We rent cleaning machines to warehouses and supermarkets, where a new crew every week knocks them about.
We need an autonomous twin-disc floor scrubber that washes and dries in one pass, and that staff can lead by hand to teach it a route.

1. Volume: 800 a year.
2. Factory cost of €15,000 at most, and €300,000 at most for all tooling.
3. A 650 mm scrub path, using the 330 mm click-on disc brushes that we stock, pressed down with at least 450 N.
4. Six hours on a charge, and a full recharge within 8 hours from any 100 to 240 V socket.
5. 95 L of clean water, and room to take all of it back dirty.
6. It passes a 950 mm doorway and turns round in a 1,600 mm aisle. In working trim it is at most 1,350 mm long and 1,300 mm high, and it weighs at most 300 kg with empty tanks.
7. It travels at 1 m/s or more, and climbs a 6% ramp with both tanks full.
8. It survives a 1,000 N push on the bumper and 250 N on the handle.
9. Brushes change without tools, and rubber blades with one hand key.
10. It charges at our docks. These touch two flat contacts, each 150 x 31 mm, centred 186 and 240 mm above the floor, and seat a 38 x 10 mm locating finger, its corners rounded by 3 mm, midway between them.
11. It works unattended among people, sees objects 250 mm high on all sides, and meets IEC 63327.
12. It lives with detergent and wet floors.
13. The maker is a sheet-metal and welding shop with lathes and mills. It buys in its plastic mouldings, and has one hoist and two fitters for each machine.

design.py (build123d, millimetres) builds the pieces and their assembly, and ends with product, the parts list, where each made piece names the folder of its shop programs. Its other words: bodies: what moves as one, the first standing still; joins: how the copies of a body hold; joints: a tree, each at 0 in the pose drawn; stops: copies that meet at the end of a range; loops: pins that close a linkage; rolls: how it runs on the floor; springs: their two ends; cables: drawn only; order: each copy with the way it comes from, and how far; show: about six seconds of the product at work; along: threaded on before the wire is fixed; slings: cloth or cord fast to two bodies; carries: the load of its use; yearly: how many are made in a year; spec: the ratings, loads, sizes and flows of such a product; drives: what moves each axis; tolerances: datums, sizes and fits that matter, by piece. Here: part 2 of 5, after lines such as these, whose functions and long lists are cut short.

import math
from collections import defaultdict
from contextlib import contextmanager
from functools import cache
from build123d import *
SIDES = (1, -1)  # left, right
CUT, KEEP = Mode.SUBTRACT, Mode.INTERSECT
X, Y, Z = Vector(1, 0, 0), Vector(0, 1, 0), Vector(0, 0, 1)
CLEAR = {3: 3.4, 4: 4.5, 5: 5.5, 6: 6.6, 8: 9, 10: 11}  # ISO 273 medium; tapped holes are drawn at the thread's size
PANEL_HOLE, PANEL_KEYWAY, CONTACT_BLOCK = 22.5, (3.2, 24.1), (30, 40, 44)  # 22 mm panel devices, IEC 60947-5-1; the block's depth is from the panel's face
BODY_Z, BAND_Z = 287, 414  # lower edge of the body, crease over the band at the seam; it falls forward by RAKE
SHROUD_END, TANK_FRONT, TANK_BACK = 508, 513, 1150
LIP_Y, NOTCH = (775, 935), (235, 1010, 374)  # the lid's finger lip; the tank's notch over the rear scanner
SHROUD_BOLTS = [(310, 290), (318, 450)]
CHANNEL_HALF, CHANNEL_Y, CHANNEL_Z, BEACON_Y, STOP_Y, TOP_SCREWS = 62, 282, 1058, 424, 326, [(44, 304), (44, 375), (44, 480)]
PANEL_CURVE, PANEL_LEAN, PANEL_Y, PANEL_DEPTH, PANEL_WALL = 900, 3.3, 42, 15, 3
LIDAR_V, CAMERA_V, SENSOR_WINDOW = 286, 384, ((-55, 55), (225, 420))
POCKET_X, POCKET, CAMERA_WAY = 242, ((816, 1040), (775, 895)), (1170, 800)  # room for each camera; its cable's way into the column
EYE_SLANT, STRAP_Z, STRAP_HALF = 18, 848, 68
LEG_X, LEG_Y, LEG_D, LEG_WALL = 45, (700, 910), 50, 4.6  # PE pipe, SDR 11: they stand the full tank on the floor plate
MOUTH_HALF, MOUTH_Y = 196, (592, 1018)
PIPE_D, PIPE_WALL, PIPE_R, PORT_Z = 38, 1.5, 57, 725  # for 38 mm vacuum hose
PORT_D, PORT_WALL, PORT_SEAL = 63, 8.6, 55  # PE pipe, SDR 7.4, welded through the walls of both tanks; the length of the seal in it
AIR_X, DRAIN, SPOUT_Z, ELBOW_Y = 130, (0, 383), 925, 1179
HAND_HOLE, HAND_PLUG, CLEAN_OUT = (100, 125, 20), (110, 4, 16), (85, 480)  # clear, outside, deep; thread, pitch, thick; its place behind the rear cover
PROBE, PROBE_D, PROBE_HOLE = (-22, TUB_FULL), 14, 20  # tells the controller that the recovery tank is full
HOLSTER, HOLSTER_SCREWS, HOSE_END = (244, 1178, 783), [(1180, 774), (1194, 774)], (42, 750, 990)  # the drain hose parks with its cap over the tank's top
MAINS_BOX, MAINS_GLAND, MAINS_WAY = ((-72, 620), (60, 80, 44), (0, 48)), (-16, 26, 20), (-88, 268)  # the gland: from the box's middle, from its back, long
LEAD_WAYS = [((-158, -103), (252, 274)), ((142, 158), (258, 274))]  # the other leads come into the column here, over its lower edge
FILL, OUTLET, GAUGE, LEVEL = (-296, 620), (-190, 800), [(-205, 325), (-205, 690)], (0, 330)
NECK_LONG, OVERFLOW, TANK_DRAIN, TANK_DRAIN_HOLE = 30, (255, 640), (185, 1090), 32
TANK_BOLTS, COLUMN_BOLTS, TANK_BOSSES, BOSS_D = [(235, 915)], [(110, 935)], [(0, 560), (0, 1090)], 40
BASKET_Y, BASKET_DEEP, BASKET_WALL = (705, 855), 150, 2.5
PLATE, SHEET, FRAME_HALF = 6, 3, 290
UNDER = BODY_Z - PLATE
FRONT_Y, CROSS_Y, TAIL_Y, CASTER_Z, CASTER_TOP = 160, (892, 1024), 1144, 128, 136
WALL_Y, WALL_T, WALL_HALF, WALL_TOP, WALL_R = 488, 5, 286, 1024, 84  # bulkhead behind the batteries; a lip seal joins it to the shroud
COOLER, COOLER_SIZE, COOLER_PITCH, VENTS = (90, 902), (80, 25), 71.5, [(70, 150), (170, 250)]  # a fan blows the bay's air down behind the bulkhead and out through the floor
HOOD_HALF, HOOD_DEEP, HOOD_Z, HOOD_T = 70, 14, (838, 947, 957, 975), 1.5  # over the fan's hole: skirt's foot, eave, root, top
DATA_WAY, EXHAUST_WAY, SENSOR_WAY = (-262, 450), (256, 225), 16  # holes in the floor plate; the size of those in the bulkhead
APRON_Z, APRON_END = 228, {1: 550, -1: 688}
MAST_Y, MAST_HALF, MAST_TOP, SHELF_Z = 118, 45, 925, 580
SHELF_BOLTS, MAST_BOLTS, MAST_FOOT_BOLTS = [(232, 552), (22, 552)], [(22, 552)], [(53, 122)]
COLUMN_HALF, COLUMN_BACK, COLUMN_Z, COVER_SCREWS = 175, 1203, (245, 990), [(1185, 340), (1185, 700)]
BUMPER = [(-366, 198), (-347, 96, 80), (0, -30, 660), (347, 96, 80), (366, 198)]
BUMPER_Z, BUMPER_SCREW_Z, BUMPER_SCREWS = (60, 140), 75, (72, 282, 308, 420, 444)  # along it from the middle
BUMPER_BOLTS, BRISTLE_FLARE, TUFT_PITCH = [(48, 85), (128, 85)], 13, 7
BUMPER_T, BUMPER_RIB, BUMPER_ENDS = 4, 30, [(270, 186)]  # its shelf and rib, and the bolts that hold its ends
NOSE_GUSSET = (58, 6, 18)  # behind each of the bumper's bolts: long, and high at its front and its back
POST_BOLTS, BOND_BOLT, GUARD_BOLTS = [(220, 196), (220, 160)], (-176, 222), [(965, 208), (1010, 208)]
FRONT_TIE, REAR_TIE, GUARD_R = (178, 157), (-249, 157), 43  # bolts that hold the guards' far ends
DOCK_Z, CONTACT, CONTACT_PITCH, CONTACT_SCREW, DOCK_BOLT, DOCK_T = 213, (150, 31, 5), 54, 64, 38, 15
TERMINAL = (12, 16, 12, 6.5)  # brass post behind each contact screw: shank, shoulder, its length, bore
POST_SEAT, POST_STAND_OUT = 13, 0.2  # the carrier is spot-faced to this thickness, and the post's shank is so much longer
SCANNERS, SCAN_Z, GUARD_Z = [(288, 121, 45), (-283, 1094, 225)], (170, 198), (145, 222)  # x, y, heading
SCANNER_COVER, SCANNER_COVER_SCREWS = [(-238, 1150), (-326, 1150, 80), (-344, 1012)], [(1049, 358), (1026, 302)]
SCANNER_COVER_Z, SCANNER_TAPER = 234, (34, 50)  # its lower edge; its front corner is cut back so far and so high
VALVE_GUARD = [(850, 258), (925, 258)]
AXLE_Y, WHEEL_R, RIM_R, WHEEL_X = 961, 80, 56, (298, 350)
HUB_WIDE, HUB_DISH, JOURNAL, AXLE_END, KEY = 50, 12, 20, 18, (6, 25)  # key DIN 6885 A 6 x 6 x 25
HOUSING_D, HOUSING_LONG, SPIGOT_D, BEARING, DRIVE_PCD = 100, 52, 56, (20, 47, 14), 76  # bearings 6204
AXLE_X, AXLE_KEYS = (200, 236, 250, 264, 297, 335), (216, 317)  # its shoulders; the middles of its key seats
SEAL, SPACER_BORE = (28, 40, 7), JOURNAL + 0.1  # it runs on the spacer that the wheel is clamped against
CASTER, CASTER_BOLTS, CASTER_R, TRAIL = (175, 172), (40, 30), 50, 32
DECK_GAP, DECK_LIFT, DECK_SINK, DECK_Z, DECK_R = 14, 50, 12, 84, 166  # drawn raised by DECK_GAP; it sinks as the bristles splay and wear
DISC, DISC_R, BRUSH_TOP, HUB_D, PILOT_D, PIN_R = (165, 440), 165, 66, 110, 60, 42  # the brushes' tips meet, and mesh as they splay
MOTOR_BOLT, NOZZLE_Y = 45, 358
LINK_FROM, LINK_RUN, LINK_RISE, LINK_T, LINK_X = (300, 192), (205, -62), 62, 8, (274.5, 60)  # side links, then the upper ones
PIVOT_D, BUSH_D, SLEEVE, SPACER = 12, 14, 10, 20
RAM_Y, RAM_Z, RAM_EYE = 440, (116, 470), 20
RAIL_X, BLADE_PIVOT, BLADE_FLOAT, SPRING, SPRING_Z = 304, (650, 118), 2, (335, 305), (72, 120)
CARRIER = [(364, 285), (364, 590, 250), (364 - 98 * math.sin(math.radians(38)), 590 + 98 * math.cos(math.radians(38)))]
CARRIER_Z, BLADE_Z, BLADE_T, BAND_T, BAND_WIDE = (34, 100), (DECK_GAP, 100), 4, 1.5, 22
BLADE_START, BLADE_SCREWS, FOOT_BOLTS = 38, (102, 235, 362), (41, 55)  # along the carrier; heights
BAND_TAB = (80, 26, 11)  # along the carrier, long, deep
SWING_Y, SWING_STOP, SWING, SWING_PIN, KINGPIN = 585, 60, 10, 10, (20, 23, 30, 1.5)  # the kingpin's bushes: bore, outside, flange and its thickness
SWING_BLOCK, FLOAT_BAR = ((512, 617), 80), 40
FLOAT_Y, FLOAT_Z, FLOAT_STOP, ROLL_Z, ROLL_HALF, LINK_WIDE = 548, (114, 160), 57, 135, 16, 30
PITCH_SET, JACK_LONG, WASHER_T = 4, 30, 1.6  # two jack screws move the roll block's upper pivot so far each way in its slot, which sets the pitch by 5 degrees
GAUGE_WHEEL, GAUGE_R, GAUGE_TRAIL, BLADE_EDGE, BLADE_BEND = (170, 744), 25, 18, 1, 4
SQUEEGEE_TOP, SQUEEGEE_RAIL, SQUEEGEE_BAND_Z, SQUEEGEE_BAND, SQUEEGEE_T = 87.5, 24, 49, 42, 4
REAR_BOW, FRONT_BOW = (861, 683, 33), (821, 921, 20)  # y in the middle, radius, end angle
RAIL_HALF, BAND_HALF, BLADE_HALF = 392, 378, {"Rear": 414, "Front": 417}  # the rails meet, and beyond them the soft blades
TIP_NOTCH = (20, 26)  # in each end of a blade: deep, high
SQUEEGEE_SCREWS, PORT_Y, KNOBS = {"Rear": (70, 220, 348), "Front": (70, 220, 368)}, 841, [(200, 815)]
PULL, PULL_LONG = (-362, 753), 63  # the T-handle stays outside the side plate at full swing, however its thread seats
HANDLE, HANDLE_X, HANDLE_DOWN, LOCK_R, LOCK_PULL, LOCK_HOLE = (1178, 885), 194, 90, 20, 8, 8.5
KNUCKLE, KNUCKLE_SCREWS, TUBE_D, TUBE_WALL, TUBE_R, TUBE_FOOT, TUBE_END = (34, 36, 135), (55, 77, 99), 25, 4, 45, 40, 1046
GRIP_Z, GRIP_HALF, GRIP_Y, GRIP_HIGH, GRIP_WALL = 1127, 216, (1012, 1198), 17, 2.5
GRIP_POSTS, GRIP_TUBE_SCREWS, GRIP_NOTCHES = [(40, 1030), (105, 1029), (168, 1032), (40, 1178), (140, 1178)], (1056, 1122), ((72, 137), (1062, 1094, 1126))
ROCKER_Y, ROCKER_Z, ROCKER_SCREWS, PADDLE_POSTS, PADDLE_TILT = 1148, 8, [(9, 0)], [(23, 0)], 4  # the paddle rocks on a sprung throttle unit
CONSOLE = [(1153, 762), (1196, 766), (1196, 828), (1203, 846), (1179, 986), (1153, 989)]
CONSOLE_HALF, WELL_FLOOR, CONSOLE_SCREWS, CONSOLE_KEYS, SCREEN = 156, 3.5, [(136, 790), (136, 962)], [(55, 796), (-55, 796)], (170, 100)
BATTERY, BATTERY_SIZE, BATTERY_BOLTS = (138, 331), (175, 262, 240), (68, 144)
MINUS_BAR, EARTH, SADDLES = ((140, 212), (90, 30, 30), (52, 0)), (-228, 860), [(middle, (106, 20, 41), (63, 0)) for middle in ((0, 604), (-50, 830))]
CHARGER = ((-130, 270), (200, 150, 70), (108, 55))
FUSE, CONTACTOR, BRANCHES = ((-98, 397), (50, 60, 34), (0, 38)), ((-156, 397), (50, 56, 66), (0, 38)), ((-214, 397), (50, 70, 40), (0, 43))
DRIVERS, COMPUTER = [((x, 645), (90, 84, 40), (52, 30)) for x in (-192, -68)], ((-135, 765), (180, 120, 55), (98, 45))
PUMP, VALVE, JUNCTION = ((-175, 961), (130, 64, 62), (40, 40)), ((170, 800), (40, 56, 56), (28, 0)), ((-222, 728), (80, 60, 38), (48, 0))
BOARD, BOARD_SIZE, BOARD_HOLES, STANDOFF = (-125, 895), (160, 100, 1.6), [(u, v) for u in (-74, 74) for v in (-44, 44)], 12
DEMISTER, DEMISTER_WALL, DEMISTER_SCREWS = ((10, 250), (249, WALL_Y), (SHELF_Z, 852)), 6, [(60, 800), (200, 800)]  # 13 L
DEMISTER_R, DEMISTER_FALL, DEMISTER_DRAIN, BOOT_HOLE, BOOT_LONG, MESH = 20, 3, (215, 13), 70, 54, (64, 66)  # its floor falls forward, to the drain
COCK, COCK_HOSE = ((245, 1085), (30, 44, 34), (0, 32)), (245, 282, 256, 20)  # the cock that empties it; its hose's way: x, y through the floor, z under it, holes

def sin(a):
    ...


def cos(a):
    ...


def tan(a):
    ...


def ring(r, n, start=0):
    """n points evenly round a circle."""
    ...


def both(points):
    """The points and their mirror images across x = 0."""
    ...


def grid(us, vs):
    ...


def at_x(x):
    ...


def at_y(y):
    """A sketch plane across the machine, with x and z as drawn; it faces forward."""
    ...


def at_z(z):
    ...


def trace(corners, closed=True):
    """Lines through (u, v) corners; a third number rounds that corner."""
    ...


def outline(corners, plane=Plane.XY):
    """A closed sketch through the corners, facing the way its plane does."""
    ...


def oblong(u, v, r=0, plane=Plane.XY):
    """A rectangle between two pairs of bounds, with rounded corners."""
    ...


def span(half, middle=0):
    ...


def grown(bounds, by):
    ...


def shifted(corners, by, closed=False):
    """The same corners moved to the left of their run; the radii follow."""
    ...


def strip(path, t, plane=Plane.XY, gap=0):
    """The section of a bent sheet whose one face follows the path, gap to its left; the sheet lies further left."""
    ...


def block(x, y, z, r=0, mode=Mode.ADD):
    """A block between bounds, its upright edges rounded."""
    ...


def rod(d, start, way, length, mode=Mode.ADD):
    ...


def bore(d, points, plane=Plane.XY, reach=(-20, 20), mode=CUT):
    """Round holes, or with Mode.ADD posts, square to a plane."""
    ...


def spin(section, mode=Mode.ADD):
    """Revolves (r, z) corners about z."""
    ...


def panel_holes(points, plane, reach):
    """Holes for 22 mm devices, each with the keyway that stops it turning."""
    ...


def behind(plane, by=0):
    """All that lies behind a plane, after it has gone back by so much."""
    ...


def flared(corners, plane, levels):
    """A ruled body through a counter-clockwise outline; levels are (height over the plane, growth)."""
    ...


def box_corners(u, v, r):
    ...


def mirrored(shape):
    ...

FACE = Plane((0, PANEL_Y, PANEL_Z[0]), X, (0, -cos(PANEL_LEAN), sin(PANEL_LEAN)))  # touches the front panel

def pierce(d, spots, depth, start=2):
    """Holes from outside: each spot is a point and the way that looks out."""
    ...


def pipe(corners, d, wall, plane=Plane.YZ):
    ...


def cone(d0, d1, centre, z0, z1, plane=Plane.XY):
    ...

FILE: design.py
@cache
def make_cord_loop():
    path = [(-STRAP_HALF, 0), (-STRAP_HALF + 20, 0, 4), (0, 57, 52), (STRAP_HALF - 20, 0, 4), (STRAP_HALF, 0)]
    with BuildPart() as loop:
        extrude(strip(path, 1.5, at_x(-9)), 18)
        bore(CLEAR[4], [(0, s * (STRAP_HALF - 9)) for s in SIDES], reach=(-1, 3))
    return loop.part


def top_plate_shape():
    return oblong(span(CHANNEL_HALF - 4), (CHANNEL_Y + 4, SHROUD_END - 12), 20)


@cache
def make_top_plate():
    with BuildPart() as plate:
        extrude(top_plate_shape(), SHEET)
        panel_holes([(0, BEACON_Y), (0, STOP_Y)], Plane.XY, (0, SHEET))
        bore(CLEAR[4], both(TOP_SCREWS))
    return plate.part


def basket_form(inset):
    corners = box_corners(span(MOUTH_HALF - 4 - inset), grown(span((BASKET_Y[1] - BASKET_Y[0]) / 2), -inset), 30 - inset)
    return flared(corners, Plane.XY, [(-BASKET_DEEP + inset, -16), (BASKET_WALL + inset, 0.3)])


def basket_notch():
    """Where the inlet pipe ends."""
    return Solid.extrude(outline([(-34, 10), (-26, -122), (26, -122), (34, 10)], at_y((BASKET_Y[1] - BASKET_Y[0]) / 2 + 20)), Y * -45)


@cache
def make_debris_basket():
    half = (BASKET_Y[1] - BASKET_Y[0]) / 2
    with BuildPart() as basket:
        add(basket_form(0))
        block(span(MOUTH_HALF + 18), span(half + 6), (0, BASKET_WALL), 12)
        add(basket_form(BASKET_WALL), mode=CUT)
        bore(8, grid(range(-150, 151, 20), range(-40, 41, 20)), at_z(-BASKET_DEEP), (-1, 4))
        add(basket_notch(), mode=CUT)
    return basket.part


def grip_form(inset):
    """The upper half of the loop grip, on its parting plane."""
    high = GRIP_HIGH - inset
    with BuildPart() as form:
        add(flared(box_corners(span(GRIP_HALF - inset), grown(GRIP_Y, -inset), 42 - inset), Plane.XY, [(-5, 0.2), (high, -0.6)]))
        for x in ((55, 172), (-172, -55)):
            add(flared(box_corners(grown(x, inset), grown((GRIP_Y[0] + 35, GRIP_Y[1] - 40), inset), 24 + inset), Plane.XY, [(-6, -0.2), (high + 1, 0.7)]), mode=CUT)
        fillet(form.faces().sort_by(Axis.Z)[-1].edges(), 10 - inset)
    return form.part


def grip_shell():
    with BuildPart() as shell:
        add(grip_form(0))
        add(grip_form(GRIP_WALL), mode=CUT)
        add(behind(Plane.XY), mode=CUT)
    return shell.part


@cache
def make_grip_top():
    with BuildPart() as grip:
        add(grip_shell())
        add([cone(7, 7.5, p, 0, GRIP_HIGH - 1) for p in both(GRIP_POSTS)])
        add([cone(2.8, 2.6, p, 0, GRIP_HIGH - 3) for p in both(GRIP_POSTS)], mode=CUT)
        rocker_seat = Plane((0, ROCKER_Y, GRIP_HIGH))
        bore(CLEAR[4], both(ROCKER_SCREWS), rocker_seat, (-4, 1))
        bore(6, [(0, 0)], rocker_seat, (-4, 1))
    return grip.part


def grip_notches(out):
    """The row of notches in the lower half's outer edge, grown by out."""
    middles = both([(x, GRIP_Y[0]) for x in GRIP_NOTCHES[0]] + [(GRIP_HALF, y) for y in GRIP_NOTCHES[1]])
    return [flared(box_corners(span(5 + out, x), span(5 + out, y), 2 + out), Plane.XY, [(7 - out, 0), (GRIP_HIGH + 1, 0.3)]) for x, y in middles]


@cache
def make_grip_bottom():  # drawn face up; it is turned over in the handle
    with BuildPart() as grip:
        add(grip_shell())
        form = grip_form(GRIP_WALL / 2)
        add([back.intersect(form).solid() for back in grip_notches(GRIP_WALL)])
        add(grip_notches(0), mode=CUT)
        add([cone(11.5, 12, p, 0, GRIP_HIGH - 1) for p in both(GRIP_POSTS)])
        add([cone(7.4, 8, p, GRIP_WALL, GRIP_HIGH + 1) for p in both(GRIP_POSTS)], mode=CUT)
        bore(4, both(GRIP_POSTS), reach=(-1, 4))
        tube_screws = both(grid([HANDLE_X], GRIP_TUBE_SCREWS))
        add([cone(10.5, 11, p, TUBE_D / 2, GRIP_HIGH - 1) for p in tube_screws])
        bore(CLEAR[5], tube_screws, reach=(10, 20))
        for s in SIDES:  # the tubes come in here
            add(flared(box_corners(span(13.5, s * HANDLE_X), (HANDLE[0] - TUBE_R + 2, GRIP_Y[1] + 10), 8), Plane.XY, [(-1, 0), (20, 0.8)]), mode=CUT)
    return grip.part


PADDLE = [(178, 1066, 14), (178, 1176, 60), (-178, 1176, 60), (-178, 1066, 14), (-130, 1066, 20), (-100, 1084, 20), (100, 1084, 20), (130, 1066, 20)]
PADDLE_HIGH, PADDLE_T, PADDLE_CLEAR = 26, 4, 5


@cache
def make_paddle():
    under = PADDLE_HIGH - PADDLE_T
    with BuildPart() as paddle:
        add(flared(PADDLE, Plane.XY, [(under, 0), (PADDLE_HIGH, -0.3)]))
        walls = [((-165, 165), (1131, 1133))] + [(span(1, x), (1096, 1132)) for x in (-42, 0, 42)] + [(span(1, s * 120), (1132, 1172)) for s in SIDES]
        add([flared(box_corners(x, y, 0), Plane.XY, [(PADDLE_CLEAR, -0.25), (under + 1, 0.2)]) for x, y in walls])
        posts = [(x, ROCKER_Y) for x, _ in both(PADDLE_POSTS)]
        add([cone(7, 7.5, p, ROCKER_Z + 2, under + 1) for p in posts])
        add([cone(2.8, 2.6, p, ROCKER_Z + 2, under) for p in posts], mode=CUT)
    return paddle.part


SCREEN_PLANE = Plane((0, *[(a + b) / 2 for a, b in zip(CONSOLE[3], CONSOLE[4])]), -X, (0, CONSOLE[4][1] - CONSOLE[3][1], CONSOLE[3][0] - CONSOLE[4][0]))
SCREEN_SCREWS = grid(span(SCREEN[0] / 2 + 9), span(SCREEN[1] / 2 - 8))


def console_form(inset):
    side = [(CONSOLE[0][0] - 20, CONSOLE[0][1] - 2), *[(*p, 7) for p in CONSOLE[1:-1]], (CONSOLE[-1][0] - 20, CONSOLE[-1][1] + 2)]
    half = CONSOLE_HALF - inset
    with BuildPart() as form:
        extrude(outline(shifted(side, inset), at_x(-200)), 400)
        extrude(outline([(half + 1, 1120), (half - 3, 1220), (-half + 3, 1220), (-half - 1, 1120)], at_z(700)), 400, mode=KEEP)
    return form.part


def console_notch():
    """Where its cables come in."""
    return Solid.extrude(outline([(-123, 1150), (-83, 1150), (-85, 1173), (-121, 1173)], at_z(750)), Z * 22)


@cache
def make_console():
    back = Plane((0, CONSOLE[0][0], 0), -X, Y)
    posts = both(CONSOLE_SCREWS)
    with BuildPart() as console:
        add(console_form(0))
        add(console_form(PANEL_WALL), mode=CUT)
        add([cone(15, 17, p, 0, 60, back).intersect(console_form(PANEL_WALL / 2)).solid() for p in posts])
        add(behind(back), mode=CUT)
        add([cone(10.5, 12.5, p, WELL_FLOOR, 60, back) for p in posts], mode=CUT)
        bore(CLEAR[5], posts, back, (-1, 5))
        panel_holes(CONSOLE_KEYS, back, (10, 50))
        add(console_notch(), mode=CUT)
        extrude(oblong(span(SCREEN[0] / 2), span(SCREEN[1] / 2, SCREEN_PLANE.origin.Z), 5, back), 60, mode=CUT)
        add([Solid.make_cylinder(2.6, 12, Plane(SCREEN_PLANE.from_local_coords((*p, -PANEL_WALL / 2)) - Y * 6, z_dir=Y)) for p in SCREEN_SCREWS], mode=CUT)
    return console.part


# ---------------------------------------------------------------- Frame: laser-cut steel, welded and powder coated
def around(middle, pitch):
    """The screws of a unit: four, or two if it has no second pitch."""
    return sorted({(middle[0] + a * pitch[0], middle[1] + b * pitch[1]) for a in SIDES for b in SIDES})


def unit_screws(*units):
    return [p for middle, _, pitch in units for p in around(middle, pitch)]


def battery_bolts():
    """Three for each: a spanner can't reach the inner one at the rear."""
    return both([p for p in around(BATTERY, BATTERY_BOLTS) if p[0] > BATTERY[0] or p[1] < BATTERY[1]])


def scanner_screws(x, y, heading):
    return [(x + u, y + v) for u, v in ring(18, 2, heading)]


def drive_bolts():
    return [(AXLE_Y + u, WHEEL_R + v) for u, v in ring(DRIVE_PCD / 2, 4, 45)]


def along(path, s, z=0.0):
    """The point so far along a path, and the way to the right of its run."""
    wire = trace(path, False)
    return wire.position_at(s / wire.length) + Z * z, wire.tangent_at(s / wire.length).cross(Z)


def spread(path, steps, z):
    """Such points on both sides of the path's middle."""
    middle = trace(path, False).length / 2
    return [along(path, middle + s, z) for s in sorted({k * s for s in steps for k in SIDES})]


def countersink(d, points, plane):
    add([cone(d, 2.24 * d, p, -0.62 * d, 0, plane) for p in points], mode=CUT)


@cache
def make_floor_plate():
    h = FRAME_HALF
    left = [(68, MAST_Y - 10, 8), (68, FRONT_Y), (240, FRONT_Y), (258, 96, 10), (288, 88, 10), (316, 128, 10), (318, 165, 10), (h, 200), (h, 255), (324, 270, 8), (332, 470, 8), (h, 485), (h, TANK_BACK)]
    right = [(-234, TANK_BACK), (-236, TAIL_Y), (-285, 1138, 30), (-318, 1108, 30), (-337, 1040), (-340, 1010), (-h, 990), (-h, 485), (-332, 470, 8), (-324, 270, 8), (-h, 255), (-h, FRONT_Y), (-68, FRONT_Y), (-68, MAST_Y - 10, 8)]
    with BuildPart() as floor:
        extrude(outline(left + right), PLATE)
        block(span(52), (372, WALL_Y - 3), (-1, 8), 10, CUT)  # actuator and motor cables
        for (a, b), s in grid(VENTS, SIDES):
            block((s * a, s * b), (WALL_Y + WALL_T + 5, TANK_FRONT - 3), (-1, 8), 5, CUT)
        bore(36, [(0, 205), DATA_WAY])
        bore(42, [EXHAUST_WAY])
        bore(CLEAR[8], both(MAST_FOOT_BOLTS))
        bore(56, [OUTLET])
        bore(LEG_D + 4, [OVERFLOW])
        bore(80, [TANK_DRAIN])
        bore(COCK_HOSE[3], [COCK_HOSE[:2]])
        bore(CLEAR[6], both(SHROUD_BOLTS))
        bore(BOSS_D + 4, TANK_BOSSES)
        bore(6, battery_bolts())
        bore(5, unit_screws(PUMP, VALVE, COCK, JUNCTION, *SADDLES))
        sunk = [p for scanner in SCANNERS for p in scanner_screws(*scanner)]
        bore(CLEAR[5], sunk)
        countersink(5, sunk, at_z(PLATE))
    return floor.part


def side_plate(tail):
    nose = [(FRONT_Y + PLATE, UNDER), (FRONT_Y + PLATE, CASTER_TOP), (236, CASTER_TOP), (266, 174, 15), (322, 174, 15), (338, 207, 10)]
    arch = [(575, 207), (593, 224, 16), (611, 207), (812, 207, 30), (874, 140, 40), (886, 26, 15), (TAIL_Y, 26), (TAIL_Y, 138)]
    with BuildPart() as plate:
        extrude(outline(nose + arch + tail, Plane.YZ), PLATE)
        bore(8.5, [LINK_FROM], Plane.YZ)
        bore(SPIGOT_D + 0.3, [(AXLE_Y, WHEEL_R)], Plane.YZ)
        bore(CLEAR[8], drive_bolts(), Plane.YZ)
    return plate.part


@cache
def make_left_plate():
    with BuildPart() as plate:
        add(side_plate([(1065, 148, 10), (1065, 210, 15), (1136, 246, 8), (1140, UNDER)]))
        extrude(oblong((915, 950), (236, 246), 4.9, Plane.YZ), PLATE, mode=CUT)  # lashing slot
        bore(CLEAR[8], [FRONT_TIE], Plane.YZ)
        bore(6, [(935, 168)], Plane.YZ)
    return plate.part


@cache
def make_right_plate():
    with BuildPart() as plate:
        add(side_plate([(1044, 138, 8), (1044, UNDER)]))
        bore(6, GUARD_BOLTS, Plane.YZ)
        bore(5, VALVE_GUARD, Plane.YZ)
    return plate.part


def apron(side, front):
    """A doubler on a side plate; it leaves the link's bolt free."""
    notch = [(250, 150, 10), (282, 186, 10), (282, 243, 5), (347, 243, 5), (347, APRON_Z)]
    with BuildPart() as plate:
        extrude(outline([(front, UNDER), (front, 140), (232, 140, 10), *notch, (APRON_END[side], APRON_Z, 12 * (side > 0)), (APRON_END[side], UNDER)], Plane.YZ), SHEET)
    return plate.part


@cache
def make_left_apron():
    return apron(1, FRONT_TIE[0] + 12)


@cache
def make_right_apron():
    return apron(-1, FRONT_Y + 10)


def contact_screws():
    return grid(span(CONTACT_SCREW), span(CONTACT_PITCH / 2, DOCK_Z))


@cache
def make_front_plate():
    with BuildPart() as plate:
        extrude(oblong(span(FRAME_HALF), (CASTER_TOP, UNDER), 0, Plane.XZ), -PLATE)
        for x in ((100, 160), (-160, -100)):
            extrude(oblong(x, (150, 268), 8, Plane.XZ), -PLATE, mode=CUT)
        bore(CLEAR[8], [*both(POST_BOLTS), BOND_BOLT], Plane.XZ)
        bore(6, both([(DOCK_BOLT, DOCK_Z)]), Plane.XZ)
        bore(TERMINAL[1] + 6, contact_screws(), Plane.XZ)
    return plate.part


@cache
def make_caster_plate():
    with BuildPart() as plate:
        extrude(outline([(FRAME_HALF, 236), (-FRAME_HALF, 236), (-FRAME_HALF, 130, 10), (-230, 70, 10), (230, 70, 10), (FRAME_HALF, 130, 10)]), CASTER_TOP - CASTER_Z)
        bore(8, both(around(CASTER, CASTER_BOLTS) + BUMPER_BOLTS + BUMPER_ENDS))
    return plate.part


@cache
def make_nose_gusset():
    long, front, back = NOSE_GUSSET
    with BuildPart() as gusset:
        extrude(outline([(0, 0), (0, back), (-12, back, 10), (-long, front, 3), (-long, 0)], Plane.YZ), PLATE)
    return gusset.part


HOSE_WAY = (190, 240, 36)  # x, z, diameter


@cache
def make_cross_plate():
    with BuildPart() as plate:
        extrude(oblong(span(FRAME_HALF - PLATE), (40, UNDER), 0, Plane.XZ), -PLATE)
        extrude(oblong(span(110), (100, 268), 20, Plane.XZ), -PLATE, mode=CUT)
        bore(HOSE_WAY[2], both([HOSE_WAY[:2]]), Plane.XZ)
        bore(COCK_HOSE[3], [COCK_HOSE[::2]], Plane.XZ)
    return plate.part


@cache
def make_rear_bumper():
    with BuildPart() as plate:
        extrude(oblong(span(FRAME_HALF + 12), (17, 138), 8, Plane.XZ), -PLATE)
        extrude(oblong(span(12, REAR_TIE[0]), (120, REAR_TIE[1] + 11), 6, Plane.XZ), -PLATE)
        bore(CLEAR[6], [REAR_TIE], Plane.XZ)
    return plate.part


def lug(foot, eye, r, d, t=PLATE):
    """An upright lug with a round end: foot is the two ends of its welded edge."""
    with BuildPart() as part:
        with BuildSketch(Plane.YZ):
            a, b, c = Vector(*foot[0]), Vector(*foot[1]), Vector(*eye)
            turn = math.copysign(1, (b - a).cross(c - a).Z)
            touch = [c + (p - c).normalized().rotate(Axis.Z, way * turn * math.degrees(math.acos(r / (p - c).length))) * r for p, way in ((b, 1), (a, -1))]
            add(outline([foot[0], foot[1], tuple(touch[0])[:2], tuple(touch[1])[:2]]))
            with Locations(eye):
                Circle(r)
                Circle(d / 2, mode=CUT)
        extrude(amount=t)
    return part.part


UPPER_FROM = (LINK_FROM[0], LINK_FROM[1] + LINK_RISE)
LINK_TO, UPPER_TO = ((y + LINK_RUN[0], z + LINK_RUN[1]) for y, z in (LINK_FROM, UPPER_FROM))


@cache
def make_hanger_lug():
    return lug([(y, UNDER) for y in span(28, UPPER_FROM[0])], UPPER_FROM, 16, 8.5)


@cache
def make_actuator_lug():
    return lug([(WALL_Y, z) for z in span(36, RAM_Z[1])], (RAM_Y, RAM_Z[1]), 16, 10.3)


def board_screws():
    return [(BOARD[0] + u, BOARD[1] + v) for u, v in BOARD_HOLES]


WALL_EDGE = [(WALL_HALF, BODY_Z), (WALL_HALF, WALL_TOP, WALL_R), (-WALL_HALF, WALL_TOP, WALL_R), (-WALL_HALF, BODY_Z)]


def cooler_screws(middle=(0, 0)):
    return around(middle, (COOLER_PITCH / 2, COOLER_PITCH / 2))


@cache
def make_bulkhead():
    with BuildPart() as wall:
        extrude(outline(WALL_EDGE, Plane.XZ), -WALL_T)
        bore(BOOT_HOLE + 14, [(AIR_X, PORT_Z)], Plane.XZ)
        bore(SENSOR_WAY, [LEVEL, PROBE], Plane.XZ)
        bore(COOLER_SIZE[0] - 4, [COOLER], Plane.XZ)
        bore(4, cooler_screws(COOLER), Plane.XZ)
        bore(CLEAR[6], both(TANK_BOLTS), Plane.XZ)
        bore(CLEAR[6], DEMISTER_SCREWS, Plane.XZ)
        bore(5, [*both(SHELF_BOLTS), *unit_screws(COMPUTER, *DRIVERS), EARTH], Plane.XZ)
        bore(3, board_screws(), Plane.XZ)
    return wall.part

@cache
def make_fan_hood():  # it sheds what runs down behind the bulkhead; the air leaves at its foot and sides
    foot, eave, root, top = HOOD_Z
    with BuildPart() as hood:
        extrude(strip([(0, top), (0, root, 3), (HOOD_DEEP, eave, 1.5), (HOOD_DEEP, foot)], HOOD_T, at_x(-HOOD_HALF)), 2 * HOOD_HALF)
    return hood.part


LIDAR_AT, CAMERA_AT = (FACE.from_local_coords((0, v, w)) for v, w in ((LIDAR_V, 11), (CAMERA_V, -4)))


def sensor_screws():
    return [(u, LIDAR_AT.Z + v) for u, v in ring(28, 4, 45)] + both([(13, CAMERA_AT.Z)])


@cache
def make_sensor_mast():
    with BuildPart() as mast:
        extrude(strip([(-MAST_HALF, MAST_Y + 38), (-MAST_HALF, MAST_Y, 6), (MAST_HALF, MAST_Y, 6), (MAST_HALF, MAST_Y + 38)], SHEET, at_z(BODY_Z + PLATE)), MAST_TOP - BODY_Z - PLATE)
        bore(CLEAR[5], both(MAST_BOLTS), at_y(MAST_Y), (-5, 1))
        bore(CLEAR[4], sensor_screws(), at_y(MAST_Y), (-5, 1))
        bore(12, [(0, LIDAR_AT.Z), (0, CAMERA_AT.Z)], at_y(MAST_Y), (-5, 1))
    return mast.part


@cache
def make_mast_foot():
    with BuildPart() as foot:
        block(span(66), (MAST_Y - 8, MAST_Y + 42), (0, PLATE), 6)
        bore(8, both(MAST_FOOT_BOLTS))
    return foot.part


@cache
def make_shelf():
    front, low = MAST_Y + SHEET, SHELF_Z - 42
    with BuildPart() as shelf:
        extrude(strip([(WALL_Y, low), (WALL_Y, SHELF_Z, 2 * WALL_T), (front, SHELF_Z, 2 * WALL_T), (front, low)], WALL_T, at_x(-250)), 500)
        extrude(outline([(36, 100), (36, 180, 8), (250, 180, 12), (250, 500), (-250, 500), (-250, 180, 12), (-36, 180, 8), (-36, 100)], at_z(low)), 50, mode=KEEP)
        block((-56, -16), (376, 436), (SHELF_Z - 7, SHELF_Z + 1), 10, CUT)
        block((-216, -50), (456, 520), (low - 1, SHELF_Z + 1), 10, CUT)  # motor cables
        block((-8, 72), (192, 242), (SHELF_Z - 7, SHELF_Z + 1), 10, CUT)
        block(span(17, DEMISTER_DRAIN[0]), (234, 300), (SHELF_Z - 7, SHELF_Z + 1), 10, CUT)  # the demister's drain
        bore(CLEAR[5], both(SHELF_BOLTS), at_y(WALL_Y), (-1, 7))
        bore(5, both(MAST_BOLTS), at_y(front), (-7, 1))
        bore(5, unit_screws(CHARGER, FUSE, CONTACTOR, BRANCHES, MINUS_BAR), at_z(SHELF_Z), (-7, 1))
    return shelf.part


def arc_slot(centre, r, angles, wide, plane):
    """The sketch of a curved slot."""
    with BuildSketch(plane, mode=Mode.PRIVATE) as slot:
        SlotArc(Edge.make_three_point_arc(*[(centre[0] + r * cos(a), centre[1] + r * sin(a)) for a in (angles[0], sum(angles) / 2, angles[1])]), wide)
    return slot.sketch


@cache
def make_rear_column():
    h = COLUMN_HALF
    with BuildPart() as column:
        extrude(strip([(-h, COLUMN_BACK + 6), (-h, TANK_BACK, 6), (h, TANK_BACK, 6), (h, COLUMN_BACK + 6)], SHEET, at_z(COLUMN_Z[0])), COLUMN_Z[1] - COLUMN_Z[0])
        extrude(outline([(1100, 200), (COLUMN_BACK, 200), (COLUMN_BACK, 800), (COLUMN_BACK + 4, 850), (COLUMN_BACK + 4, 915), (1176, 1000), (1100, 1000)], at_x(-200)), 400, mode=KEEP)
        web = at_y(TANK_BACK), (-5, 1)
        bore(PORT_D + 7, [(0, PORT_Z), DRAIN], *web)
        bore(HAND_PLUG[0] + 8, [CLEAN_OUT], *web)
        bore(CLEAR[5], unit_screws(MAINS_BOX), *web)
        bore(SENSOR_WAY, [MAINS_WAY], *web)
        for x, z in LEAD_WAYS:
            extrude(oblong(x, z, 6, web[0]), -5, mode=CUT)
        bore(CLEAR[6], both(COLUMN_BOLTS), *web)
        bore(CLEAR[5], both(CONSOLE_SCREWS), *web)
        for x, z in CONSOLE_KEYS:  # room for the contact blocks
            extrude(oblong(span(CONTACT_BLOCK[0] / 2 + 3, x), span(CONTACT_BLOCK[1] / 2 + 3, z), 3, web[0]), -5, mode=CUT)
        bore(16, [CAMERA_WAY], Plane.YZ, (-200, 200))
        bore(8.5, [HANDLE], Plane.YZ, (-200, 200))
        bore(CLEAR[5], COVER_SCREWS, Plane.YZ, (-200, 200))
        bore(CLEAR[5], HOLSTER_SCREWS, at_x(h), (-5, 1))
        bore(LOCK_HOLE, [(HANDLE[0] + LOCK_R * sin(a), HANDLE[1] + LOCK_R * cos(a)) for a in (0, HANDLE_DOWN)], at_x(-h), (-1, 5))  # the lock's two places
        extrude(arc_slot(HANDLE, LOCK_R, (90 - HANDLE_DOWN, 90), LOCK_HOLE, at_x(h + 1)), -5, mode=CUT)  # the handle's stops
        extrude(oblong((1158, 1220), span(32, DRAIN[1] + 9), 12, at_x(h + 1)), -5, mode=CUT)  # drain hose
    return column.part


@cache
def make_rear_cover():
    h, back = COLUMN_HALF + 1.5, COLUMN_BACK + 3.5
    with BuildPart() as cover:
        extrude(strip([(h, 1174), (h, back, 3), (-h, back, 3), (-h, 1174)], 1.5, at_z(COLUMN_Z[0])), CONSOLE[0][1] - 4 - COLUMN_Z[0])
        bore(CLEAR[5], COVER_SCREWS, Plane.YZ, (-200, 200))
        extrude(oblong(span(20, MAINS_BOX[0][0]), span(23, MAINS_BOX[0][1]), 8, at_y(back + 1)), 4, mode=CUT)  # the mains plug's way
        extrude(oblong((1150, back - 7), span(32, DRAIN[1] + 9), 6, at_x(h + 1)), -5, mode=CUT)
    return cover.part


@cache
def make_bumper():
    with BuildPart() as bumper:
        extrude(strip(BUMPER, SHEET, at_z(BUMPER_Z[0])), BUMPER_Z[1] - BUMPER_Z[0])
        pierce(CLEAR[5], spread(BUMPER, BUMPER_SCREWS, BUMPER_SCREW_Z), 5)
        for point, way in spread(BUMPER, [436], 122):  # lashing slots
            extrude(oblong(span(14), span(7), 5, Plane(point + way, Z.cross(way), way)), -6, mode=CUT)
        ends = [along(BUMPER, trace(BUMPER, False).length / 2 + s) for s in (272, 412)]
        extrude(outline([tuple(p + way * k)[:2] for (p, way), k in zip([ends[0], ends[1], ends[1], ends[0]], (70, 70, -8, -8))], at_z(115)), 40, mode=CUT)  # the scanner's view
    return bumper.part


@cache
def make_bumper_shelf():
    with BuildPart() as shelf:
        extrude(outline(shifted(BUMPER, SHEET)), BUMPER_T)
        block(span(200), (0, 100), (0, BUMPER_T), mode=KEEP)
        bore(CLEAR[8], both(BUMPER_BOLTS))
    return shelf.part


@cache
def make_bumper_rib():
    with BuildPart() as rib:
        extrude(strip(BUMPER, BUMPER_RIB, gap=SHEET), BUMPER_T)
        for x, y in both(BUMPER_ENDS):
            block((x - math.copysign(13, x), math.copysign(348, x)), span(13, y), (0, BUMPER_T), 6)
        bore(CLEAR[8], both(BUMPER_ENDS))
    return rib.part


@cache
def make_post_bracket():
    with BuildPart() as bracket:
        extrude(strip([(-250, FRONT_Y - SHEET), (-186, FRONT_Y - SHEET, 3), (-186, FRONT_Y - 40)], SHEET, at_z(144)), 69)
        fillet([bracket.edges().group_by(Axis.Z)[-1].sort_by(axis)[0] for axis in (Axis.X, Axis.Y)], 10)
        bore(CLEAR[8], [(-x, z) for x, z in POST_BOLTS], at_y(FRONT_Y), (-1, 5))
    return bracket.part


def guard(path, window, facets):
    """A strip round a scanner, with a slot for its beam; a slim post stays on each facet."""
    with BuildPart() as part:
        extrude(strip(path, SHEET, at_z(GUARD_Z[0])), GUARD_Z[1] - GUARD_Z[0])
        extrude(outline(window, at_z(SCAN_Z[0])), SCAN_Z[1] - SCAN_Z[0], mode=CUT)
        for a, b in facets:
            middle, way = (Vector(*a[:2]) + Vector(*b[:2])) / 2, (Vector(*b[:2]) - Vector(*a[:2])).normalized()
            extrude(strip([tuple(middle + way * k)[:2] for k in span(2.5)], SHEET, at_z(SCAN_Z[0])), SCAN_Z[1] - SCAN_Z[0])
    return part.part


@cache
def make_front_guard():
    x, y, _ = SCANNERS[0]
    r = GUARD_R
    path = [(180, FRONT_Y - SHEET), (x - r, FRONT_Y - SHEET, 3), (x - r, y - 18, 8), (x - 18, y - r, 8), (x + 18, y - r, 8), (x + r, y - 18, 8), (x + r, FRONT_TIE[0] + 11)]
    with BuildPart() as part:
        add(guard(path, [(x - 60, y - 60), (x + 60, y - 60), (x + 60, y + 29), (x, y + 29), (x, y + 14), (x - 60, y + 14)], zip(path[2:5], path[3:6])))
        block((x, x + 60), (y + 34, 220), (SCAN_Z[0], 240), mode=CUT)
        bore(CLEAR[8], [FRONT_TIE], at_x(x + r), (-5, 1))
        bore(CLEAR[8], POST_BOLTS, at_y(FRONT_Y), (-1, 5))
    return part.part


@cache
def make_rear_guard():
    x, y, _ = SCANNERS[1]
    path = [(REAR_TIE[0] + 10, TAIL_Y), (x - 11, TAIL_Y, 8), (x - GUARD_R, y + 18, 8), (x - GUARD_R, y - 26, 8), (-FRAME_HALF - SHEET, y - 52, 5), (-FRAME_HALF - SHEET, 945)]
    with BuildPart() as part:
        add(guard(path, box_corners((x - 60, x + 60), (1020, y + 60), 0), [path[1:3], path[2:4]]))  # open along the flank, and right across the tail
        block((x + 14, x + 60), (y, y + 60), (SCAN_Z[0], 240), mode=CUT)
        extrude(oblong((900, 1030), (100, 194), 0, at_x(-280)), -20, mode=CUT)
        bore(CLEAR[6], GUARD_BOLTS, at_x(-FRAME_HALF), (-5, 1))
        bore(CLEAR[6], [REAR_TIE], at_y(TAIL_Y), (-1, 5))
    return part.part


def scanner_cover_plane():
    """The outer face of the scanner cover's flat."""
    point, way = along(SCANNER_COVER, trace(SCANNER_COVER, False).length)
    return Plane(point, Z.cross(way), way)


def scanner_cover_screws():
    return [(SCANNER_COVER[-1][1] - y, z) for y, z in SCANNER_COVER_SCREWS]


@cache
def make_scanner_cover():
    with BuildPart() as cover:
        extrude(strip(SCANNER_COVER, 2, at_z(SCANNER_COVER_Z)), NOTCH[2] - 2 - SCANNER_COVER_Z)
        extrude(outline([(0, SCANNER_COVER_Z + SCANNER_TAPER[1]), (-SCANNER_TAPER[0], SCANNER_COVER_Z), (0, SCANNER_COVER_Z)], scanner_cover_plane()), -3, mode=CUT)
        corners = cover.edges().filter_by(lambda e: e.length < 2.1 and e.center().Y < SCANNER_COVER[-1][1] + SCANNER_TAPER[0] + 2)
        fillet(corners, 24)
        bore(CLEAR[5], scanner_cover_screws(), scanner_cover_plane(), (-3, 1))
    return cover.part


@cache
def make_cover_stay():
    with BuildPart() as stay:
        extrude(outline([(-50, BODY_Z), (-2, BODY_Z), (-2, NOTCH[2] - 4, 22), (-50, NOTCH[2] - 4)]), -PLATE)
        bore(5, scanner_cover_screws())
    return stay.part


@cache
def make_valve_guard():
    with BuildPart() as plate:
        extrude(oblong((825, 950), (246, UNDER - 1), 3, Plane.YZ), SHEET)
        bore(CLEAR[5], VALVE_GUARD, Plane.YZ)
    return plate.part


def carrier_blank():
    with BuildPart() as carrier:
        extrude(oblong(span(CONTACT[0] / 2 + 8), span(47, DOCK_Z), 8, Plane.XZ), DOCK_T)
        bore(TERMINAL[0], contact_screws(), Plane.XZ)
        bore(CLEAR[6], both([(DOCK_BOLT, DOCK_Z)]), Plane.XZ)
    return carrier.part


@cache
def make_contact_carrier():
    with BuildPart() as carrier:
        add(carrier_blank())
        bore(TERMINAL[1] + 2, contact_screws(), Plane.XZ, (0, DOCK_T - POST_SEAT))
    return carrier.part


@cache
def make_terminal_post():  # the charging current's joint is clamped on metal only
    (shank, shoulder, long, hole), end = TERMINAL, -POST_SEAT - POST_STAND_OUT
    with BuildPart() as post:
        spin([(hole / 2, end), (shank / 2 - 0.1, end), (shank / 2 - 0.1, 0), (shoulder / 2, 0), (shoulder / 2, long), (hole / 2, long)])
        broken(post, 0.3)
    return post.part


@cache
def make_dock_contact():
    with BuildPart() as contact:
        block(span(CONTACT[0] / 2), span(CONTACT[1] / 2), (0, CONTACT[2]), 11)
        bore(CLEAR[5], both([(CONTACT_SCREW, 0)]))
        countersink(5, both([(CONTACT_SCREW, 0)]), at_z(CONTACT[2]))
        bore(2, grid([0], span(CONTACT[1] / 2 - 5)))
    return contact.part


GUIDE_BAR, GUIDE_SINK, GUIDE_POCKET, GUIDE_BORE = (215, 18, 20), 13, (40, 12, 3), 13


@cache
def make_guide_bar():
    long, high, deep = GUIDE_BAR
    with BuildPart() as bar:
        block(span(long / 2), span(high / 2), (0, deep))
        block(span(GUIDE_POCKET[0] / 2), span(GUIDE_POCKET[1] / 2), (deep - GUIDE_POCKET[2], deep), 3.5, CUT)  # the dock's finger seats here
        bore(CLEAR[6], both([(DOCK_BOLT, 0)]), reach=(0, deep))
        bore(GUIDE_BORE, both([(DOCK_BOLT, 0)]), reach=(deep - GUIDE_SINK, deep))
    return bar.part


# ---------------------------------------------------------------- Wheels; their z is the distance from the machine's middle
HUB_X = (WHEEL_X[0], WHEEL_X[0] + HUB_WIDE)
HOUSING_FROM = FRAME_HALF - PLATE - HOUSING_LONG
END_FIT, JOURNAL_FIT, SEAT_FIT = AXLE_END - 0.03, JOURNAL + 0.01, BEARING[1] + 0.01  # 6204 seats: k5, pressed, and H7, sliding
SEAT_LIMITS, SHOULDER_LIMIT = [-0.01, 0.015], 0.05  # 47 H7 about SEAT_FIT; plus or minus on the shoulders that set the axle's end float
AXLE_PROFILE = [(END_FIT / 2, AXLE_X[0]), (END_FIT / 2, AXLE_X[1]), (JOURNAL_FIT / 2, AXLE_X[1]), (JOURNAL_FIT / 2, AXLE_X[2]), (13, AXLE_X[2]), (13, AXLE_X[3]),
                (JOURNAL_FIT / 2, AXLE_X[3]), (JOURNAL_FIT / 2, AXLE_X[4]), (END_FIT / 2, AXLE_X[4]), (END_FIT / 2, AXLE_X[5])]
KEY_DEEP, KEYWAY, AXLE_TAP = 3.5, 2.8, (8, 24)


def broken(part, size):
    """Breaks the outside corners of a turned piece: lead-ins for what goes over or into it."""
    def outside(edge):
        p = edge @ 0
        out = Vector(p.X, p.Y).normalized()
        return sum(part.part.is_inside(p + out * (a * 0.1) + Z * (b * 0.1)) for a in SIDES for b in SIDES) == 1
    chamfer(part.edges().filter_by(GeomType.CIRCLE).filter_by(outside), size)


def key_seat(z, length=KEY[1]):
    with BuildSketch(at_x(END_FIT / 2 - KEY_DEEP), mode=Mode.PRIVATE) as seat:
        with Locations((0, z)):
            SlotOverall(length, KEY[0], rotation=90)
    return seat.sketch


@cache
def make_axle():
    with BuildPart() as axle:
        spin([(0, AXLE_X[0]), *AXLE_PROFILE, (0, AXLE_X[5])])
        broken(axle, 0.4)
        for z in AXLE_KEYS:
            extrude(key_seat(z), 10, mode=CUT)
        rod(AXLE_TAP[0], (0, 0, AXLE_X[5]), -Z, AXLE_TAP[1], CUT)
    return axle.part


@cache
def make_axle_housing():
    seat, face = AXLE_X[3] + BEARING[2], FRAME_HALF - PLATE
    with BuildPart() as housing:
        spin([(SEAT_FIT / 2, HOUSING_FROM), (HOUSING_D / 2, HOUSING_FROM), (HOUSING_D / 2, face), (SPIGOT_D / 2, face), (SPIGOT_D / 2, FRAME_HALF), (SEAL[1] / 2, FRAME_HALF), (SEAL[1] / 2, seat), (SEAT_FIT / 2, seat)])
        broken(housing, 0.5)
        bore(CLEAR[8], ring(DRIVE_PCD / 2, 4, 45), at_z(HOUSING_FROM), (0, HOUSING_LONG))
    return housing.part


def keyway(d, z):
    """DIN 6885 keyway toward +x in a bore of diameter d."""
    block((0, d / 2 + KEYWAY), span(KEY[0] / 2), z, mode=CUT)


@cache
def make_wheel_hub():
    floor = HUB_X[1] - HUB_DISH
    with BuildPart() as hub:
        spin([(AXLE_END / 2, HUB_X[0]), (RIM_R, HUB_X[0]), (RIM_R, HUB_X[1]), (40, HUB_X[1]), (35, floor), (AXLE_END / 2, floor)])
        broken(hub, 0.5)
        keyway(AXLE_END, HUB_X)
    return hub.part


@cache
def make_tyre():
    with BuildPart() as tyre:
        spin([(RIM_R + 0.05, WHEEL_X[0]), (WHEEL_R, WHEEL_X[0], 7), (WHEEL_R, WHEEL_X[1], 7), (RIM_R + 0.05, WHEEL_X[1])])
    return tyre.part


CAP = (44, 11, 5)  # diameter, height, floor under the bolt's head


@cache
def make_wheel_cap():
    d, high, floor = CAP
    with BuildPart() as cap:
        spin([(CLEAR[8] / 2, 0), (d / 2, 0), (d / 2, high), (11, high), (11, floor), (CLEAR[8] / 2, floor)])
        broken(cap, 1)
    return cap.part


# ---------------------------------------------------------------- Scrub deck
DECK_TOP = DECK_Z + PLATE
LINK_LONG, LINK_ANGLE = math.hypot(*LINK_RUN), math.degrees(math.atan2(LINK_RUN[1], LINK_RUN[0]))
HUB_Z, PIN_FIT, MAGNET = (BRUSH_TOP - 14, BRUSH_TOP, BRUSH_TOP + 12), 7.98, (20, 5)


@cache
def make_deck_plate():
    with BuildPart() as deck:
        with BuildSketch():
            with Locations((0, DISC[1])):
                SlotCenterToCenter(2 * DISC[0], 2 * DECK_R)
        extrude(amount=PLATE)
        bore(44, both([DISC]))
        bore(CLEAR[8], both(around(DISC, (MOTOR_BOLT, MOTOR_BOLT))))
        bore(8, both([(DISC[0], NOZZLE_Y)]))
        bore(CLEAR[10], [(0, SWING_Y)])
        extrude(arc_slot((0, SWING_Y), SWING_STOP, span(SWING, 270), SWING_PIN + 0.3, Plane.XY), PLATE, mode=CUT)
    return deck.part


@cache
def make_deck_rail():
    (y, z), (py, pz) = LINK_TO, BLADE_PIVOT
    with BuildPart() as rail:
        extrude(outline([(288, 119, 4), (288, 143, 4), (565, 145, 6), (585, 131, 6), (py + 14, 131, 10), (py + 14, pz - 13, 10), (545, pz - 13, 6), (y + 12, DECK_TOP), (y - 28, DECK_TOP), (y - 40, 119, 6),
                         (400, 119, 6), (392, DECK_TOP), (364, DECK_TOP), (356, 119, 6)], Plane.YZ), PLATE)
        bore(8.5, [LINK_TO, BLADE_PIVOT], Plane.YZ)
    return rail.part


@cache
def make_deck_post():
    return lug([(y, DECK_TOP) for y in span(40, UPPER_TO[0])], UPPER_TO, 16, 8.5)


@cache
def make_deck_lug():
    return lug([(y, DECK_TOP) for y in span(26, RAM_Y)], (RAM_Y, RAM_Z[0]), 16, 10.3)


@cache
def make_lift_link():
    with BuildPart() as link:
        with BuildSketch(Plane.YZ):
            with Locations((LINK_LONG / 2, 0)):
                SlotCenterToCenter(LINK_LONG, LINK_WIDE)
        extrude(amount=LINK_T)
        bore(BUSH_D, [(0, 0), (LINK_LONG, 0)], Plane.YZ)
    return link.part


def collar(d, bore_d, length):
    with BuildPart() as part:
        spin(box_corners((bore_d / 2, d / 2), (0, length), 0))
        broken(part, 0.3)
    return part.part


@cache
def make_pivot_sleeve():
    return collar(PIVOT_D - 0.06, 8.2, SLEEVE)


@cache
def make_spacer():
    return collar(20, 8.5, SPACER)


@cache
def make_guard_spacer():
    return collar(16, 8.5, SCANNERS[0][0] + GUARD_R - SHEET - FRAME_HALF)


@cache
def make_axle_spacer():  # from the outer bearing's inner ring to the hub
    return collar(SEAL[0], SPACER_BORE, HUB_X[0] - AXLE_X[3] - BEARING[2])


@cache
def make_brush_hub():
    low, face, top = HUB_Z
    with BuildPart() as hub:
        spin([(JOURNAL / 2, low), (PILOT_D / 2, low), (PILOT_D / 2, face), (HUB_D / 2, face), (HUB_D / 2, top), (JOURNAL / 2, top)])
        broken(hub, 1)
        keyway(JOURNAL, (low, top))
        bore(PIN_FIT, ring(PIN_R, 3), at_z(face), (0, top - face))  # drive pins
        bore(MAGNET[0] + 0.1, ring(PIN_R, 3, 60), at_z(face), (0, MAGNET[1]))  # magnets that click the brush on
    return hub.part


BLADE_MIDDLE = sum(BLADE_Z) / 2


def blade_screws(out=0.0):
    return [(point + way * out, way) for point, way in (along(CARRIER, s, BLADE_MIDDLE) for s in BLADE_SCREWS)]


def side_strip(gap, t, z):
    """A strip on the outside of the left carrier."""
    with BuildPart() as part:
        extrude(strip([(CARRIER[0][0], CARRIER[0][1] + BLADE_START), *CARRIER[1:]], t, at_z(z[0]), -gap - t), z[1] - z[0])
        pierce(CLEAR[6], blade_screws(gap + t), t + 1)
    return part.part


@cache
def make_left_carrier():
    with BuildPart() as carrier:
        extrude(strip(CARRIER, SHEET, at_z(CARRIER_Z[0])), CARRIER_Z[1] - CARRIER_Z[0])
        extrude(oblong((200, CARRIER[0][1] + BLADE_START), (76, 120), 0, at_x(350)), 20, mode=CUT)
        pierce(CLEAR[6], blade_screws(), 5)
        bore(CLEAR[6], grid([SPRING[1]], FOOT_BOLTS), at_x(CARRIER[0][0]), (-5, 1))
    return carrier.part


@cache
def make_right_carrier():
    return mirrored(make_left_carrier())


@cache
def make_side_blade():  # reversible, so one shape serves both sides
    return side_strip(0, BLADE_T, BLADE_Z)


@cache
def make_left_band():
    at, long, deep = BAND_TAB
    with BuildPart() as band:
        add(side_strip(BLADE_T, BAND_T, span(BAND_WIDE / 2, BLADE_MIDDLE)))
        extrude(oblong(span(long / 2, CARRIER[0][1] + at), (BLADE_MIDDLE - BAND_WIDE / 2 - deep, BLADE_MIDDLE - 5), 4, at_x(CARRIER[0][0] + BLADE_T)), BAND_T)
    return band.part


@cache
def make_right_band():
    return mirrored(make_left_band())


BLADE_LUG_X = RAIL_X + PLATE + 1.5


@cache
def make_blade_gusset():
    with BuildPart() as gusset:
        extrude(outline([*shifted(CARRIER, SHEET), (200, 700), (200, 285)], at_z(-PLATE / 2)), PLATE)
        block((BLADE_LUG_X - 1, 400), (545, BLADE_PIVOT[0] - 8), (-PLATE, PLATE), mode=KEEP)
    return gusset.part


@cache
def make_blade_lug():
    return lug([(BLADE_PIVOT[0] - 62, CARRIER_Z[1]), (BLADE_PIVOT[0] + 12, CARRIER_Z[1])], BLADE_PIVOT, 15, BUSH_D, LINK_T)


@cache
def make_spring_seat():
    reach = SPRING[0] - RAIL_X - PLATE
    with BuildPart() as seat:
        extrude(outline([(-reach, -15), (15, -15, 8), (15, 15, 8), (-reach, 15)]), LINK_T)
        bore(8, [(0, 0)])
    return seat.part


@cache
def make_spring_foot():
    reach = CARRIER[0][0] - SHEET - SPRING[0]
    with BuildPart() as foot:
        extrude(strip([(reach, CARRIER_Z[0]), (reach, SPRING_Z[0], 6), (-16, SPRING_Z[0])], SHEET, at_y(15)), 30)
        bore(12, [(0, 0)], at_z(SPRING_Z[0]), (-5, 1))
        bore(CLEAR[6], grid([0], FOOT_BOLTS), at_x(reach), (-5, 1))
    return foot.part


SPRING_SIZE = (23, 2, 6, 66)  # outside, wire, active coils, free length


@cache
def make_blade_spring():
    with BuildPart() as spring:
        spin(box_corners((SPRING_SIZE[0] / 2 - SPRING_SIZE[1], SPRING_SIZE[0] / 2), (0, SPRING_Z[1] - SPRING_Z[0]), 0))
    return spring.part


# ---------------------------------------------------------------- Squeegee
def bow(middle, r, angle, half):
    """A crescent with short straight ends, from right to left."""
    apex = middle + r * (1 / cos(angle) - 1)
    return [(-half, apex - half * tan(angle)), (0, apex, r), (half, apex - half * tan(angle))]


def wall_path(name, half=RAIL_HALF):
    """A wall of the suction chamber; rail, blade and band lie to its left."""
    return bow(*REAR_BOW, half) if name == "Rear" else bow(*FRONT_BOW, half)[::-1]


HANGER_Z = SQUEEGEE_TOP + SQUEEGEE_T
HANGER_TOP, ROLL_Y, ROOF_TOP = HANGER_Z + LINK_T, FLOAT_Y + LINK_LONG, SQUEEGEE_RAIL + SHEET
SWING_Z = (DECK_TOP + KINGPIN[3], DECK_TOP + KINGPIN[3] + SWING_BLOCK[1])
FLOAT_PIN = (FLOAT_Y + FLOAT_STOP, FLOAT_Z[1] - LINK_WIDE / 2 - 4)  # the upper links rest on it, and the lower ones rise against it
ROLL_BLOCK_Z, KINGPIN_TAP, KINGPIN_HEAD, SWING_PIN_FIT = (HANGER_TOP + 1, FLOAT_Z[1] + 17), (10, 24), 10, SWING_PIN - 0.02


def squeegee_screws(name, out):
    return [(point - way * out, -way) for point, way in spread(wall_path(name), SQUEEGEE_SCREWS[name], SQUEEGEE_BAND_Z)]


def squeegee_strip(name, half, gap, t, z):
    with BuildPart() as part:
        extrude(strip(wall_path(name, half), t, at_z(z[0]), gap), z[1] - z[0])
        pierce(CLEAR[6], squeegee_screws(name, gap + t), t + 1)
    return part.part


@cache
def make_rear_rail():
    return squeegee_strip("Rear", RAIL_HALF, 0, SHEET, (SQUEEGEE_RAIL, SQUEEGEE_TOP))


@cache
def make_front_rail():
    return squeegee_strip("Front", RAIL_HALF, 0, SHEET, (SQUEEGEE_RAIL, SQUEEGEE_TOP))


def squeegee_blade(name):
    path, (deep, high) = wall_path(name, BLADE_HALF[name]), TIP_NOTCH
    with BuildPart() as blade:
        add(squeegee_strip(name, BLADE_HALF[name], SHEET, BLADE_T, (BLADE_EDGE, SQUEEGEE_TOP - 1)))
        for point, way in (along(path, s, SQUEEGEE_BAND_Z) for s in (0, trace(path, False).length)):
            extrude(oblong(span(deep), span(high / 2), 4, Plane(point, Z.cross(way), way)), -10, mode=CUT)
    return blade.part


@cache
def make_rear_blade():
    return squeegee_blade("Rear")


@cache
def make_front_blade():
    with BuildPart() as blade:
        add(squeegee_blade("Front"))
        for point, way in spread(wall_path("Front"), range(45, 400, 90), BLADE_EDGE):  # slots that let the water in
            extrude(oblong(span(3), (-1, 16), 0, Plane(point, Z.cross(way), way)), -10, mode=CUT)
    return blade.part


@cache
def make_rear_band():
    return squeegee_strip("Rear", BAND_HALF, SHEET + BLADE_T, BAND_T, span(SQUEEGEE_BAND / 2, SQUEEGEE_BAND_Z))


@cache
def make_front_band():
    return squeegee_strip("Front", BAND_HALF, SHEET + BLADE_T, BAND_T, span(SQUEEGEE_BAND / 2, SQUEEGEE_BAND_Z))


@cache
def make_squeegee_top():
    with BuildPart() as top:
        extrude(outline(shifted(wall_path("Rear"), SHEET + 3) + shifted(wall_path("Front"), SHEET + 3)), SQUEEGEE_T)
        bore(PIPE_D + 0.3, [(0, PORT_Y)])
        bore(CLEAR[8], [*both(KNOBS), PULL])
    return top.part


@cache
def make_squeegee_roof():  # it keeps the chamber low, so that the air is fast enough to carry the water
    with BuildPart() as roof:
        extrude(outline(shifted(wall_path("Rear", BAND_HALF), -0.05) + shifted(wall_path("Front", BAND_HALF), -0.05)), SHEET)
        bore(PIPE_D - 2 * PIPE_WALL - 2, [(0, PORT_Y)])
    return roof.part


PORT_PATH, ELBOW_LAP, ELBOW_RISE = [(PORT_Y, ROOF_TOP), (PORT_Y, HANGER_Z + 32)], 28, 21  # the elbow's cuff laps the port; its hose leaves above the port's end


@cache
def make_suction_port():
    return pipe(PORT_PATH, PIPE_D, PIPE_WALL)


@cache
def make_squeegee_hanger():  # the knobs clamp in open slots, so a squeegee that catches pulls off
    (x, y), (u, v), bar = KNOBS[0], GAUGE_WHEEL, ROLL_Y + FLOAT_BAR / 2 + 1
    half = [(ROLL_HALF, ROLL_Y - FLOAT_BAR / 2 - SLEEVE - 3), (ROLL_HALF, bar, 4), (u - 50, bar, 20), (u - 18, v - 16, 12), (u + 18, v - 16, 12), (x + 26, y - 20, 20),
            (x + 26, y + 12, 6), (x - 60, y + 12, 20), (40, y - 2, 20)]
    with BuildPart() as hanger:
        extrude(outline(half + [(-p[0], *p[1:]) for p in half[::-1]]), LINK_T)
        for s in SIDES:
            block(span(CLEAR[8] / 2, s * x), (y - CLEAR[8] / 2, y + 30), (0, LINK_T), CLEAR[8] / 2, CUT)
        bore(8, both([GAUGE_WHEEL]))
    return hanger.part


@cache
def make_roll_lug():
    return lug([(u, HANGER_TOP) for u in span(ROLL_HALF)], (0, ROLL_Z), 15, BUSH_D, LINK_T)


@cache
def make_roll_block():
    with BuildPart() as bar:
        block(span(FLOAT_BAR / 2), span(FLOAT_BAR / 2), ROLL_BLOCK_Z)
        bore(8.5, [(0, FLOAT_Z[0])], Plane.YZ)
        with BuildSketch(Plane.YZ):
            with Locations((0, FLOAT_Z[1])):
                SlotCenterToCenter(2 * PITCH_SET, 8.5)
        extrude(amount=FLOAT_BAR / 2, both=True, mode=CUT)
        bore(6, [(0, FLOAT_Z[1])], Plane.XZ)
        bore(8.5, [(0, ROLL_Z)], Plane.XZ)
    return bar.part


@cache
def make_swing_block():
    with BuildPart() as bar:
        block(span(FLOAT_BAR / 2), SWING_BLOCK[0], SWING_Z)
        bore(KINGPIN[1], [(0, SWING_Y)], reach=SWING_Z)
        bore(SWING_PIN_FIT, [(0, SWING_Y - SWING_STOP)], at_z(SWING_Z[0]), (0, 26))
        bore(8.5, grid([FLOAT_Y], FLOAT_Z), Plane.YZ)
        bore(PIN_FIT, [FLOAT_PIN], Plane.YZ)
    return bar.part


@cache
def make_kingpin():
    d, _, head, flange = KINGPIN
    long = SWING_BLOCK[1] + 2 * flange + 0.4
    with BuildPart() as pin:
        spin([(0, 0), (d / 2 - 0.03, 0), (d / 2 - 0.03, long), (head / 2, long), (head / 2, long + KINGPIN_HEAD), (0, long + KINGPIN_HEAD)])
        broken(pin, 0.5)
        rod(KINGPIN_TAP[0], (0, 0, 0), Z, KINGPIN_TAP[1], CUT)
        bore(5, [(0, long + KINGPIN_HEAD / 2)], Plane.YZ)  # for a tommy bar
    return pin.part


# ---------------------------------------------------------------- Handle and controller
def knuckle_with(pin_hole):  # its origin is the pivot
    wide, deep, long = KNUCKLE
    with BuildPart() as knuckle:
        block(span(wide / 2), span(deep / 2), (-deep / 2, long - deep / 2), 3)
        bore(PIVOT_D, [(0, 0)], Plane.YZ)
        bore(pin_hole, [(0, LOCK_R)], Plane.YZ)
        rod(TUBE_D + 0.2, (0, 0, TUBE_FOOT), Z, long, CUT)
        bore(CLEAR[5], grid([0], KNUCKLE_SCREWS), Plane.XZ, (-20, 0))
    return knuckle.part


@cache
def make_left_knuckle():  # takes the stop pin
    return knuckle_with(PIN_FIT)
